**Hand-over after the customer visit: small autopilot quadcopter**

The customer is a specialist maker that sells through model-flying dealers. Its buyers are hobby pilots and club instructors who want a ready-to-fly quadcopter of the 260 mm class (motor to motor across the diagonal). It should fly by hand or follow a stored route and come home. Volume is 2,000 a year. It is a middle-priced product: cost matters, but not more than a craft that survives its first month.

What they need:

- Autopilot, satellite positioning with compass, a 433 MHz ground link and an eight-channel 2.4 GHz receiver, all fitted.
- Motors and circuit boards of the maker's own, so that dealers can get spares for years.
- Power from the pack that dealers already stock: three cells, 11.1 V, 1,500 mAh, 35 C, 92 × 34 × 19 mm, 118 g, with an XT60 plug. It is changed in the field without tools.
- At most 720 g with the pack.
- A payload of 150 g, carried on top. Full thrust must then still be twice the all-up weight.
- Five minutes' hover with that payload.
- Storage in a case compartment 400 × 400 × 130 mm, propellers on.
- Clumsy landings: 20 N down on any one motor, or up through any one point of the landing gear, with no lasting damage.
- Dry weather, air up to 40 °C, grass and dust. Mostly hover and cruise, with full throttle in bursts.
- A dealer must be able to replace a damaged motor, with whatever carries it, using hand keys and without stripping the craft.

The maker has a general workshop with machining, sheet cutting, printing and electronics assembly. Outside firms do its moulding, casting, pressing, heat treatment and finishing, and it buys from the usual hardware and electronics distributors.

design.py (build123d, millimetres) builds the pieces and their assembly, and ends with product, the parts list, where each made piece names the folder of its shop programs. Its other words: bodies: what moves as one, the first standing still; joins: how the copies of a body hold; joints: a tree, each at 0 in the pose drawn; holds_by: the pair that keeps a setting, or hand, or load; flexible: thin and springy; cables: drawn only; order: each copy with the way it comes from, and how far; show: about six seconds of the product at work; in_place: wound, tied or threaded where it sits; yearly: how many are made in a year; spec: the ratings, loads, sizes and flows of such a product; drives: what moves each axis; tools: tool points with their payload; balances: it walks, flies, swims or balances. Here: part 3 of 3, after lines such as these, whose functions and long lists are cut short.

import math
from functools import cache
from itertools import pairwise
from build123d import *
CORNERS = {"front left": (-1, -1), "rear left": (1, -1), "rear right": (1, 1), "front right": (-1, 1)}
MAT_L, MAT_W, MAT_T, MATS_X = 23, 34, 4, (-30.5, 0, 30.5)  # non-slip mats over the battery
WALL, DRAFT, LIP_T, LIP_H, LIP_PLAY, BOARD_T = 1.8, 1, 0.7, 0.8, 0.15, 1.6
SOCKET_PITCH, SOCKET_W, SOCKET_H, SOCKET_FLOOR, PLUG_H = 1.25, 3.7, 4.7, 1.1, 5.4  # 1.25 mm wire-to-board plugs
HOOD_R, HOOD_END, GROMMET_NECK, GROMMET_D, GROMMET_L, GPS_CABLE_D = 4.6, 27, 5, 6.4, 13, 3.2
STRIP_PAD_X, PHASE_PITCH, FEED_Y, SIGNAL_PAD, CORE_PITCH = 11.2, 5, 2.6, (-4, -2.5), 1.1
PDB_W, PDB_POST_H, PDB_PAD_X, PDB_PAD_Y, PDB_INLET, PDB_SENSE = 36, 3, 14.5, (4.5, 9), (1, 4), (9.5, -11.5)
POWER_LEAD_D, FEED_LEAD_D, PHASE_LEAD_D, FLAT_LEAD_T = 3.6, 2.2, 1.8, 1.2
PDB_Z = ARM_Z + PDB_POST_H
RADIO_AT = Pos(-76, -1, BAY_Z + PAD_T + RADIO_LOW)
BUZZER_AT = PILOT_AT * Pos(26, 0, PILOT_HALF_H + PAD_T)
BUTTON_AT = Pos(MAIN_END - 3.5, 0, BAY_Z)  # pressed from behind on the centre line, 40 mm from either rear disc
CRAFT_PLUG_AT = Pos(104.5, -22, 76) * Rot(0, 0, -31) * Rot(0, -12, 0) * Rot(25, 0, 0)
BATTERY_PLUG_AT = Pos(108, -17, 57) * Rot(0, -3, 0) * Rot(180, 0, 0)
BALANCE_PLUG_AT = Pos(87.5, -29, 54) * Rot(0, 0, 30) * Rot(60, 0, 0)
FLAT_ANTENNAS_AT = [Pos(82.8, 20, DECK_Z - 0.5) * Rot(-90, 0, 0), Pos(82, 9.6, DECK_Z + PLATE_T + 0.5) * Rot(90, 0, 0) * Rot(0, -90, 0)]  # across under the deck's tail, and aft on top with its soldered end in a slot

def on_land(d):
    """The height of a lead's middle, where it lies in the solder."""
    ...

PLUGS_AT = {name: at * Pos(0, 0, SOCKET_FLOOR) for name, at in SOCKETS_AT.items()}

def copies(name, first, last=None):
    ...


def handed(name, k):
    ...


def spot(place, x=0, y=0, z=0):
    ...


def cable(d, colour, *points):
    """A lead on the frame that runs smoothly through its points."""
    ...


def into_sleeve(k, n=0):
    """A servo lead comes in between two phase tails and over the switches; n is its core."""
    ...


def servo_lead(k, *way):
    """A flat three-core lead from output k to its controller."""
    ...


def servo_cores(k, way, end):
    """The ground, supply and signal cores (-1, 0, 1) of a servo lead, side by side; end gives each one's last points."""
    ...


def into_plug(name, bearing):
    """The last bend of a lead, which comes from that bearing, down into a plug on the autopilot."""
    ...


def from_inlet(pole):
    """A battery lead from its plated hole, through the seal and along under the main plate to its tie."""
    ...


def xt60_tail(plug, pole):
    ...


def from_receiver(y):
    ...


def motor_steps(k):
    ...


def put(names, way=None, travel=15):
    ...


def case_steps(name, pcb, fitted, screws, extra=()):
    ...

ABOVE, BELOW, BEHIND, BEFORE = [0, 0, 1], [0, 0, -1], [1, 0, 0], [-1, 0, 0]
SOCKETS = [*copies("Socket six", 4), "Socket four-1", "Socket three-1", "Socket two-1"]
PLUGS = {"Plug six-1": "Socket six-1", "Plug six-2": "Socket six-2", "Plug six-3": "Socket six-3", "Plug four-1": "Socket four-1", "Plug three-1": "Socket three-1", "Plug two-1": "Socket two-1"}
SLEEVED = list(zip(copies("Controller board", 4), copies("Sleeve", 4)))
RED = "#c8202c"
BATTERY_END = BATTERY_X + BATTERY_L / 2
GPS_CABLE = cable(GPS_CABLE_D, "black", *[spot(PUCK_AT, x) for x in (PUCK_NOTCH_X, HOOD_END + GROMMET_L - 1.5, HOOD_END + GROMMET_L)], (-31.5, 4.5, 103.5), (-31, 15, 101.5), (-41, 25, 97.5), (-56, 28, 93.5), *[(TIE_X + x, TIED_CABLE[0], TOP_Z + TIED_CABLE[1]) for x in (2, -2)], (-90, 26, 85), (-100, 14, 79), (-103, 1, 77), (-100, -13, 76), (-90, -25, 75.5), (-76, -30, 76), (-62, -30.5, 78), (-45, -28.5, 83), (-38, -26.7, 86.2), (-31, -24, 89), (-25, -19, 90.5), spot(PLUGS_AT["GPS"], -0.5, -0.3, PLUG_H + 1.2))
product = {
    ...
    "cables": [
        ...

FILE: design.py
        cable(POWER_LEAD_D, RED, *from_inlet(1), (78.5, -2.5, 56.8), (85, -8.5, 59.8), (88.5, -14.5, 66.5), (92.5, -15.5, 72.5), *xt60_tail(CRAFT_PLUG_AT, 1)),
        cable(POWER_LEAD_D, "black", *from_inlet(-1), (76.5, -6, 57.1), (83, -12.5, 58.3), (87, -19.5, 63), (91.5, -21.5, 69.5), *xt60_tail(CRAFT_PLUG_AT, -1)),
        cable(POWER_LEAD_D, RED, (BATTERY_END, -4, 31), (56, -4, 32), (70, -8, 39), (86, -16.5, 49), *xt60_tail(BATTERY_PLUG_AT, 1)),
        cable(POWER_LEAD_D, "black", (BATTERY_END, 4, 31), (56, 4, 32), (70, 0, 40), (86, -8.5, 51), *xt60_tail(BATTERY_PLUG_AT, -1)),
        cable(2, "black", (BATTERY_END, -11, 28), (56, -12, 29), (68, -24, 38), (75, -32, 47), (80.5, -32.5, 52.5), spot(BALANCE_PLUG_AT, -1), spot(BALANCE_PLUG_AT)),
        servo_lead(0, (46, 1.3, 75), (45.5, 3.5, 66), (41, 5.2, 59.5), (30, 5.5, 57.5), (14, 7.2, 57.5), (-10, 7, 57.5), (-26, 2.5, 57.3), (-48, 1.5, 57.3), (-54.5, -2, 56), (-53, -6.2, 54)),
        *servo_cores(1, [(48, -11.5, 78.3), (51, -19, 74), (55, -29, 68), (64, -30, 66.5), (74, -28, 64), (80.5, -25.5, 61), (80.5, -20, 57.5)], lambda n: [(x, y + n * CORE_PITCH, z) for x, y, z in ((73, -15.5, 56.5), (60, -12, 56))] + into_sleeve(1, n)),
        servo_lead(2, (46.5, 4.2, 75), (46.5, 7.5, 66), (48.5, 12, 59.5), (52.5, 15, 56.8), (57.5, 14, 56.3), (59, 10, 56.2), (56, 7, 55.8), (51, 6.7, 54)),
        servo_lead(3, (47, 6.9, 75), (45, 8, 66), (41, 8.5, 59.5), (30, 8.5, 57.5), (14, 9.5, 57.5), (-10, 9.5, 57.5), (-26, 5.5, 57.3), (-48, 4, 57.3), (-54.5, 7.2, 56), (-53, 11.2, 54)),
        *servo_cores(4, [(48.5, 11, 79.4), (53, 17, 79.8), (59, 20.5, 79.8), (64, 18.5, 79.8)], lambda n: from_receiver(CORE_PITCH * n)[::-1]),
        cable(FLAT_LEAD_T, "#d8d8d8", (*PDB_SENSE, PDB_Z + BOARD_T), (10.3, -11, 54.5), (14.5, -9.5, 56.8), (33, -8, 57.3), (42, -7.5, 61), (47, -6.5, 70), (47, -5.5, 80), (44.5, -9, 87), (37, -15.5, 90.5), (26, -17, 91.5), *into_plug("POWER", 0)),
        cable(FLAT_LEAD_T, "black", *[spot(RADIO_AT, x, 3, on_land(FLAT_LEAD_T)) for x in (19.5, 22.5, 24)], (-45.5, 4, 72), (-43, 8, 82), (-38, 12, 90), *into_plug("TELEM1", 180)),
        cable(FLAT_LEAD_T, "black", spot(BUZZER_AT, -10.8, 6.3, 2.5), (11, 9.5, 91.5), *into_plug("BUZZER", -25)),
        cable(FLAT_LEAD_T, RED, spot(BUTTON_AT, -3.5, 0, 2), (64, 0, 63.2), (54, -0.5, 63.8), (49.7, -1.5, 69), (49.7, -1.5, 80), (46, 3, 88), (36, 13, 92.3), (14, 18.5, 92.5), (2, 18.5, 92.5), *into_plug("SWITCH", 25)),
        GPS_CABLE,
        {**GPS_CABLE, "d": GPS_CABLE_D + 0.6, "through": GPS_CABLE["through"][-4:-1]},  # heat-shrink over the end of its sheath
        cable(FLAT_LEAD_T, RED, spot(PLUGS_AT["GPS"], 0, 0, PLUG_H + 1.8), (-15.5, -14, 91.5), *into_plug("I2C", 180)),
        cable(1.1, "black", *from_receiver(-6), (61.5, 17, 81), (67, 20, 82), (74, 22, 81), (80, 24.5, 78), (82.8, 25.5, 72.5), (82.8, 24, 69), (82.8, 20.5, 67.5), spot(FLAT_ANTENNAS_AT[0], z=-1)),
        cable(1.1, "black", *from_receiver(-3), (64, 15.5, 78), (70, 17, 77), (75, 15.8, 74.5), (79, 12.3, 71.8), (81.5, 10, 70.7), spot(FLAT_ANTENNAS_AT[1], z=-1)),
    ],
    # The distribution board and the controllers are soldered into one harness on the bench, and all else plugs on to it.
    # Leads are soldered before their case or sleeve is closed, and come with their boots, plugs and flat antennas, which are put singly here
    "order": [
        *[step for k in range(4) for step in motor_steps(k)],
        *case_steps("Autopilot", "Autopilot board-1", [put(SOCKETS, ABOVE), put(["Servo header-1"], BEHIND)], copies("Case screw", 4)),
        *case_steps("Radio", "Radio board-1", [put(["Antenna jack-1"], BEFORE)], copies("Case screw", 5, 6)),
        *case_steps("Receiver", "Receiver board-1", [put(["Servo header-2"], [0, -1, 0])], copies("Case screw", 7, 8)),
        *case_steps("Puck", "GPS board-1", [put(["Patch antenna-1"], ABOVE)], copies("Case screw", 9, 12), [put(["Grommet-1"], ABOVE)]),
        *[{"group": f"sleeved {k + 1}", "steps": [put([pcb]), put([sleeve], BEHIND, 30)]} for k, (pcb, sleeve) in enumerate(SLEEVED)],
        {"group": "upper frame", "steps": [put(["Main plate-1"]), put(copies("Standoff", 6), ABOVE), put(copies("Standoff screw", 6), BELOW), put(copies("Damper", 4), ABOVE)]},
        *[{"group": f"{name.lower()} lead", "steps": [put([f"{name} plug-1"]), put([f"Red boot-{k + 1}", f"Black boot-{k + 1}"], list(Vector(spot(at, -1)) - at.position))]} for k, (name, at) in enumerate((("Craft", CRAFT_PLUG_AT), ("Battery", BATTERY_PLUG_AT)))],
        {"group": "antenna", "steps": [put(["Antenna nut-1", "Antenna base-1", "Antenna whip-1"])]},
        *[{"group": f"motor lead {k + 1}", "steps": [put([f"Motor socket-{k + 1}"]), put([f"Motor plug-{k + 1}"], [sx, 0, 0])]} for k, (sx, _) in enumerate(CORNERS.values())],
        put(["Lower plate-1"]),
        put(copies("Arm", 4), ABOVE),
        put(copies("Spacer", 12), ABOVE),
        put(copies("Washer", 12), BELOW),
        put(copies("Arm screw", 12), BELOW),
        *[put([f"@motor {n}"], ABOVE) for n in range(1, 5)],
        put(copies("Motor screw", 16), BELOW),
        put(copies("Lead boot", 4), ABOVE),
        put(["Skid-1"], BELOW, 50),
        put(copies("Skid bolt", 4), BELOW),
        put(copies("Lock nut", 4), ABOVE),
        put(copies("Board screw", 4), BELOW),
        put(copies("Board post", 4), ABOVE),
        put(["Distribution board-1"], ABOVE),
        put(copies("Lock nut", 5, 8), ABOVE),
        {"put": ["Joint seal-1"], "in_place": "poured"},
        put(copies("Pad", 4), ABOVE),
        *[put([f"@sleeved {n}"], ABOVE) for n in range(1, 5)],
        *[put([f"@motor lead {n}"], ABOVE) for n in range(1, 5)],
        put(["@upper frame"], ABOVE, 40),
        put(copies("Spacer screw", 12), ABOVE),
        {"put": ["Lead tie-1"], "in_place": "tied"},
        put(["Pad-5", "Pad-6", "Safety button-1"], ABOVE, 40),
        put(["@Radio"], ABOVE, 40),
        put(["Deck-1"], ABOVE, 40),
        put(["Cushion-1", "Cushion-2", "Pad-7"], ABOVE, 40),
        put(["@Autopilot"], ABOVE, 40),
        *[put([c], BEHIND) for c in copies("Servo plug", 5)],
        put(["@Receiver"], ABOVE, 40),
        put(["Flat antenna-1"], BEHIND, 40),
        put(["Flat antenna-2"], ABOVE),
        {"put": copies("Antenna tie", 3), "in_place": "tied"},
        put([*PLUGS, "Pad-8"], ABOVE),
        put(["Buzzer-1"], ABOVE),
        put(["Top plate-1"], ABOVE),
        put(copies("Standoff screw", 7, 12), ABOVE),
        put(["Cushion-3"], ABOVE),
        put(["@Puck"], ABOVE),
        {"put": ["Cable tie-1"], "in_place": "tied"},
        put(["@antenna"], BEFORE),
        put([handed("Propeller", k) for k in range(4)], ABOVE),
        put([handed("Prop nut", k) for k in range(4)], ABOVE),
        put(copies("Battery mat", len(MATS_X)), BELOW, 50),
        put(["Battery-1"], BELOW, 50),
        {"put": ["Strap-1"], "in_place": "threaded"},
        put(["@craft lead", "@battery lead", "Balance plug-1"], BEHIND, 40),
    ],
    "show": [
        {"move": {"antenna": 90}, "seconds": 0.7},
        {"move": {"antenna": 0}, "seconds": 0.7},
        {"move": {corner: 360 if k % 2 else -360 for k, corner in enumerate(CORNERS)}, "seconds": 1.4},
        {"move": {corner: 3600 if k % 2 else -3600 for k, corner in enumerate(CORNERS)}, "seconds": 3.5, "steady": True},
    ],
    "spec": {
        "grams": 653,
        "volts": 11.1,
        "loads": [{"on": handed("Bell cap", k), "newtons": 4.3, "way": ABOVE} for k in range(4)] + [{"on": "Motor base-1", "newtons": 20, "way": BELOW}],  # full thrust; a knock of three times the weight
        "mates": [["Distribution board-1", "holes 30.5"]],
    },
}
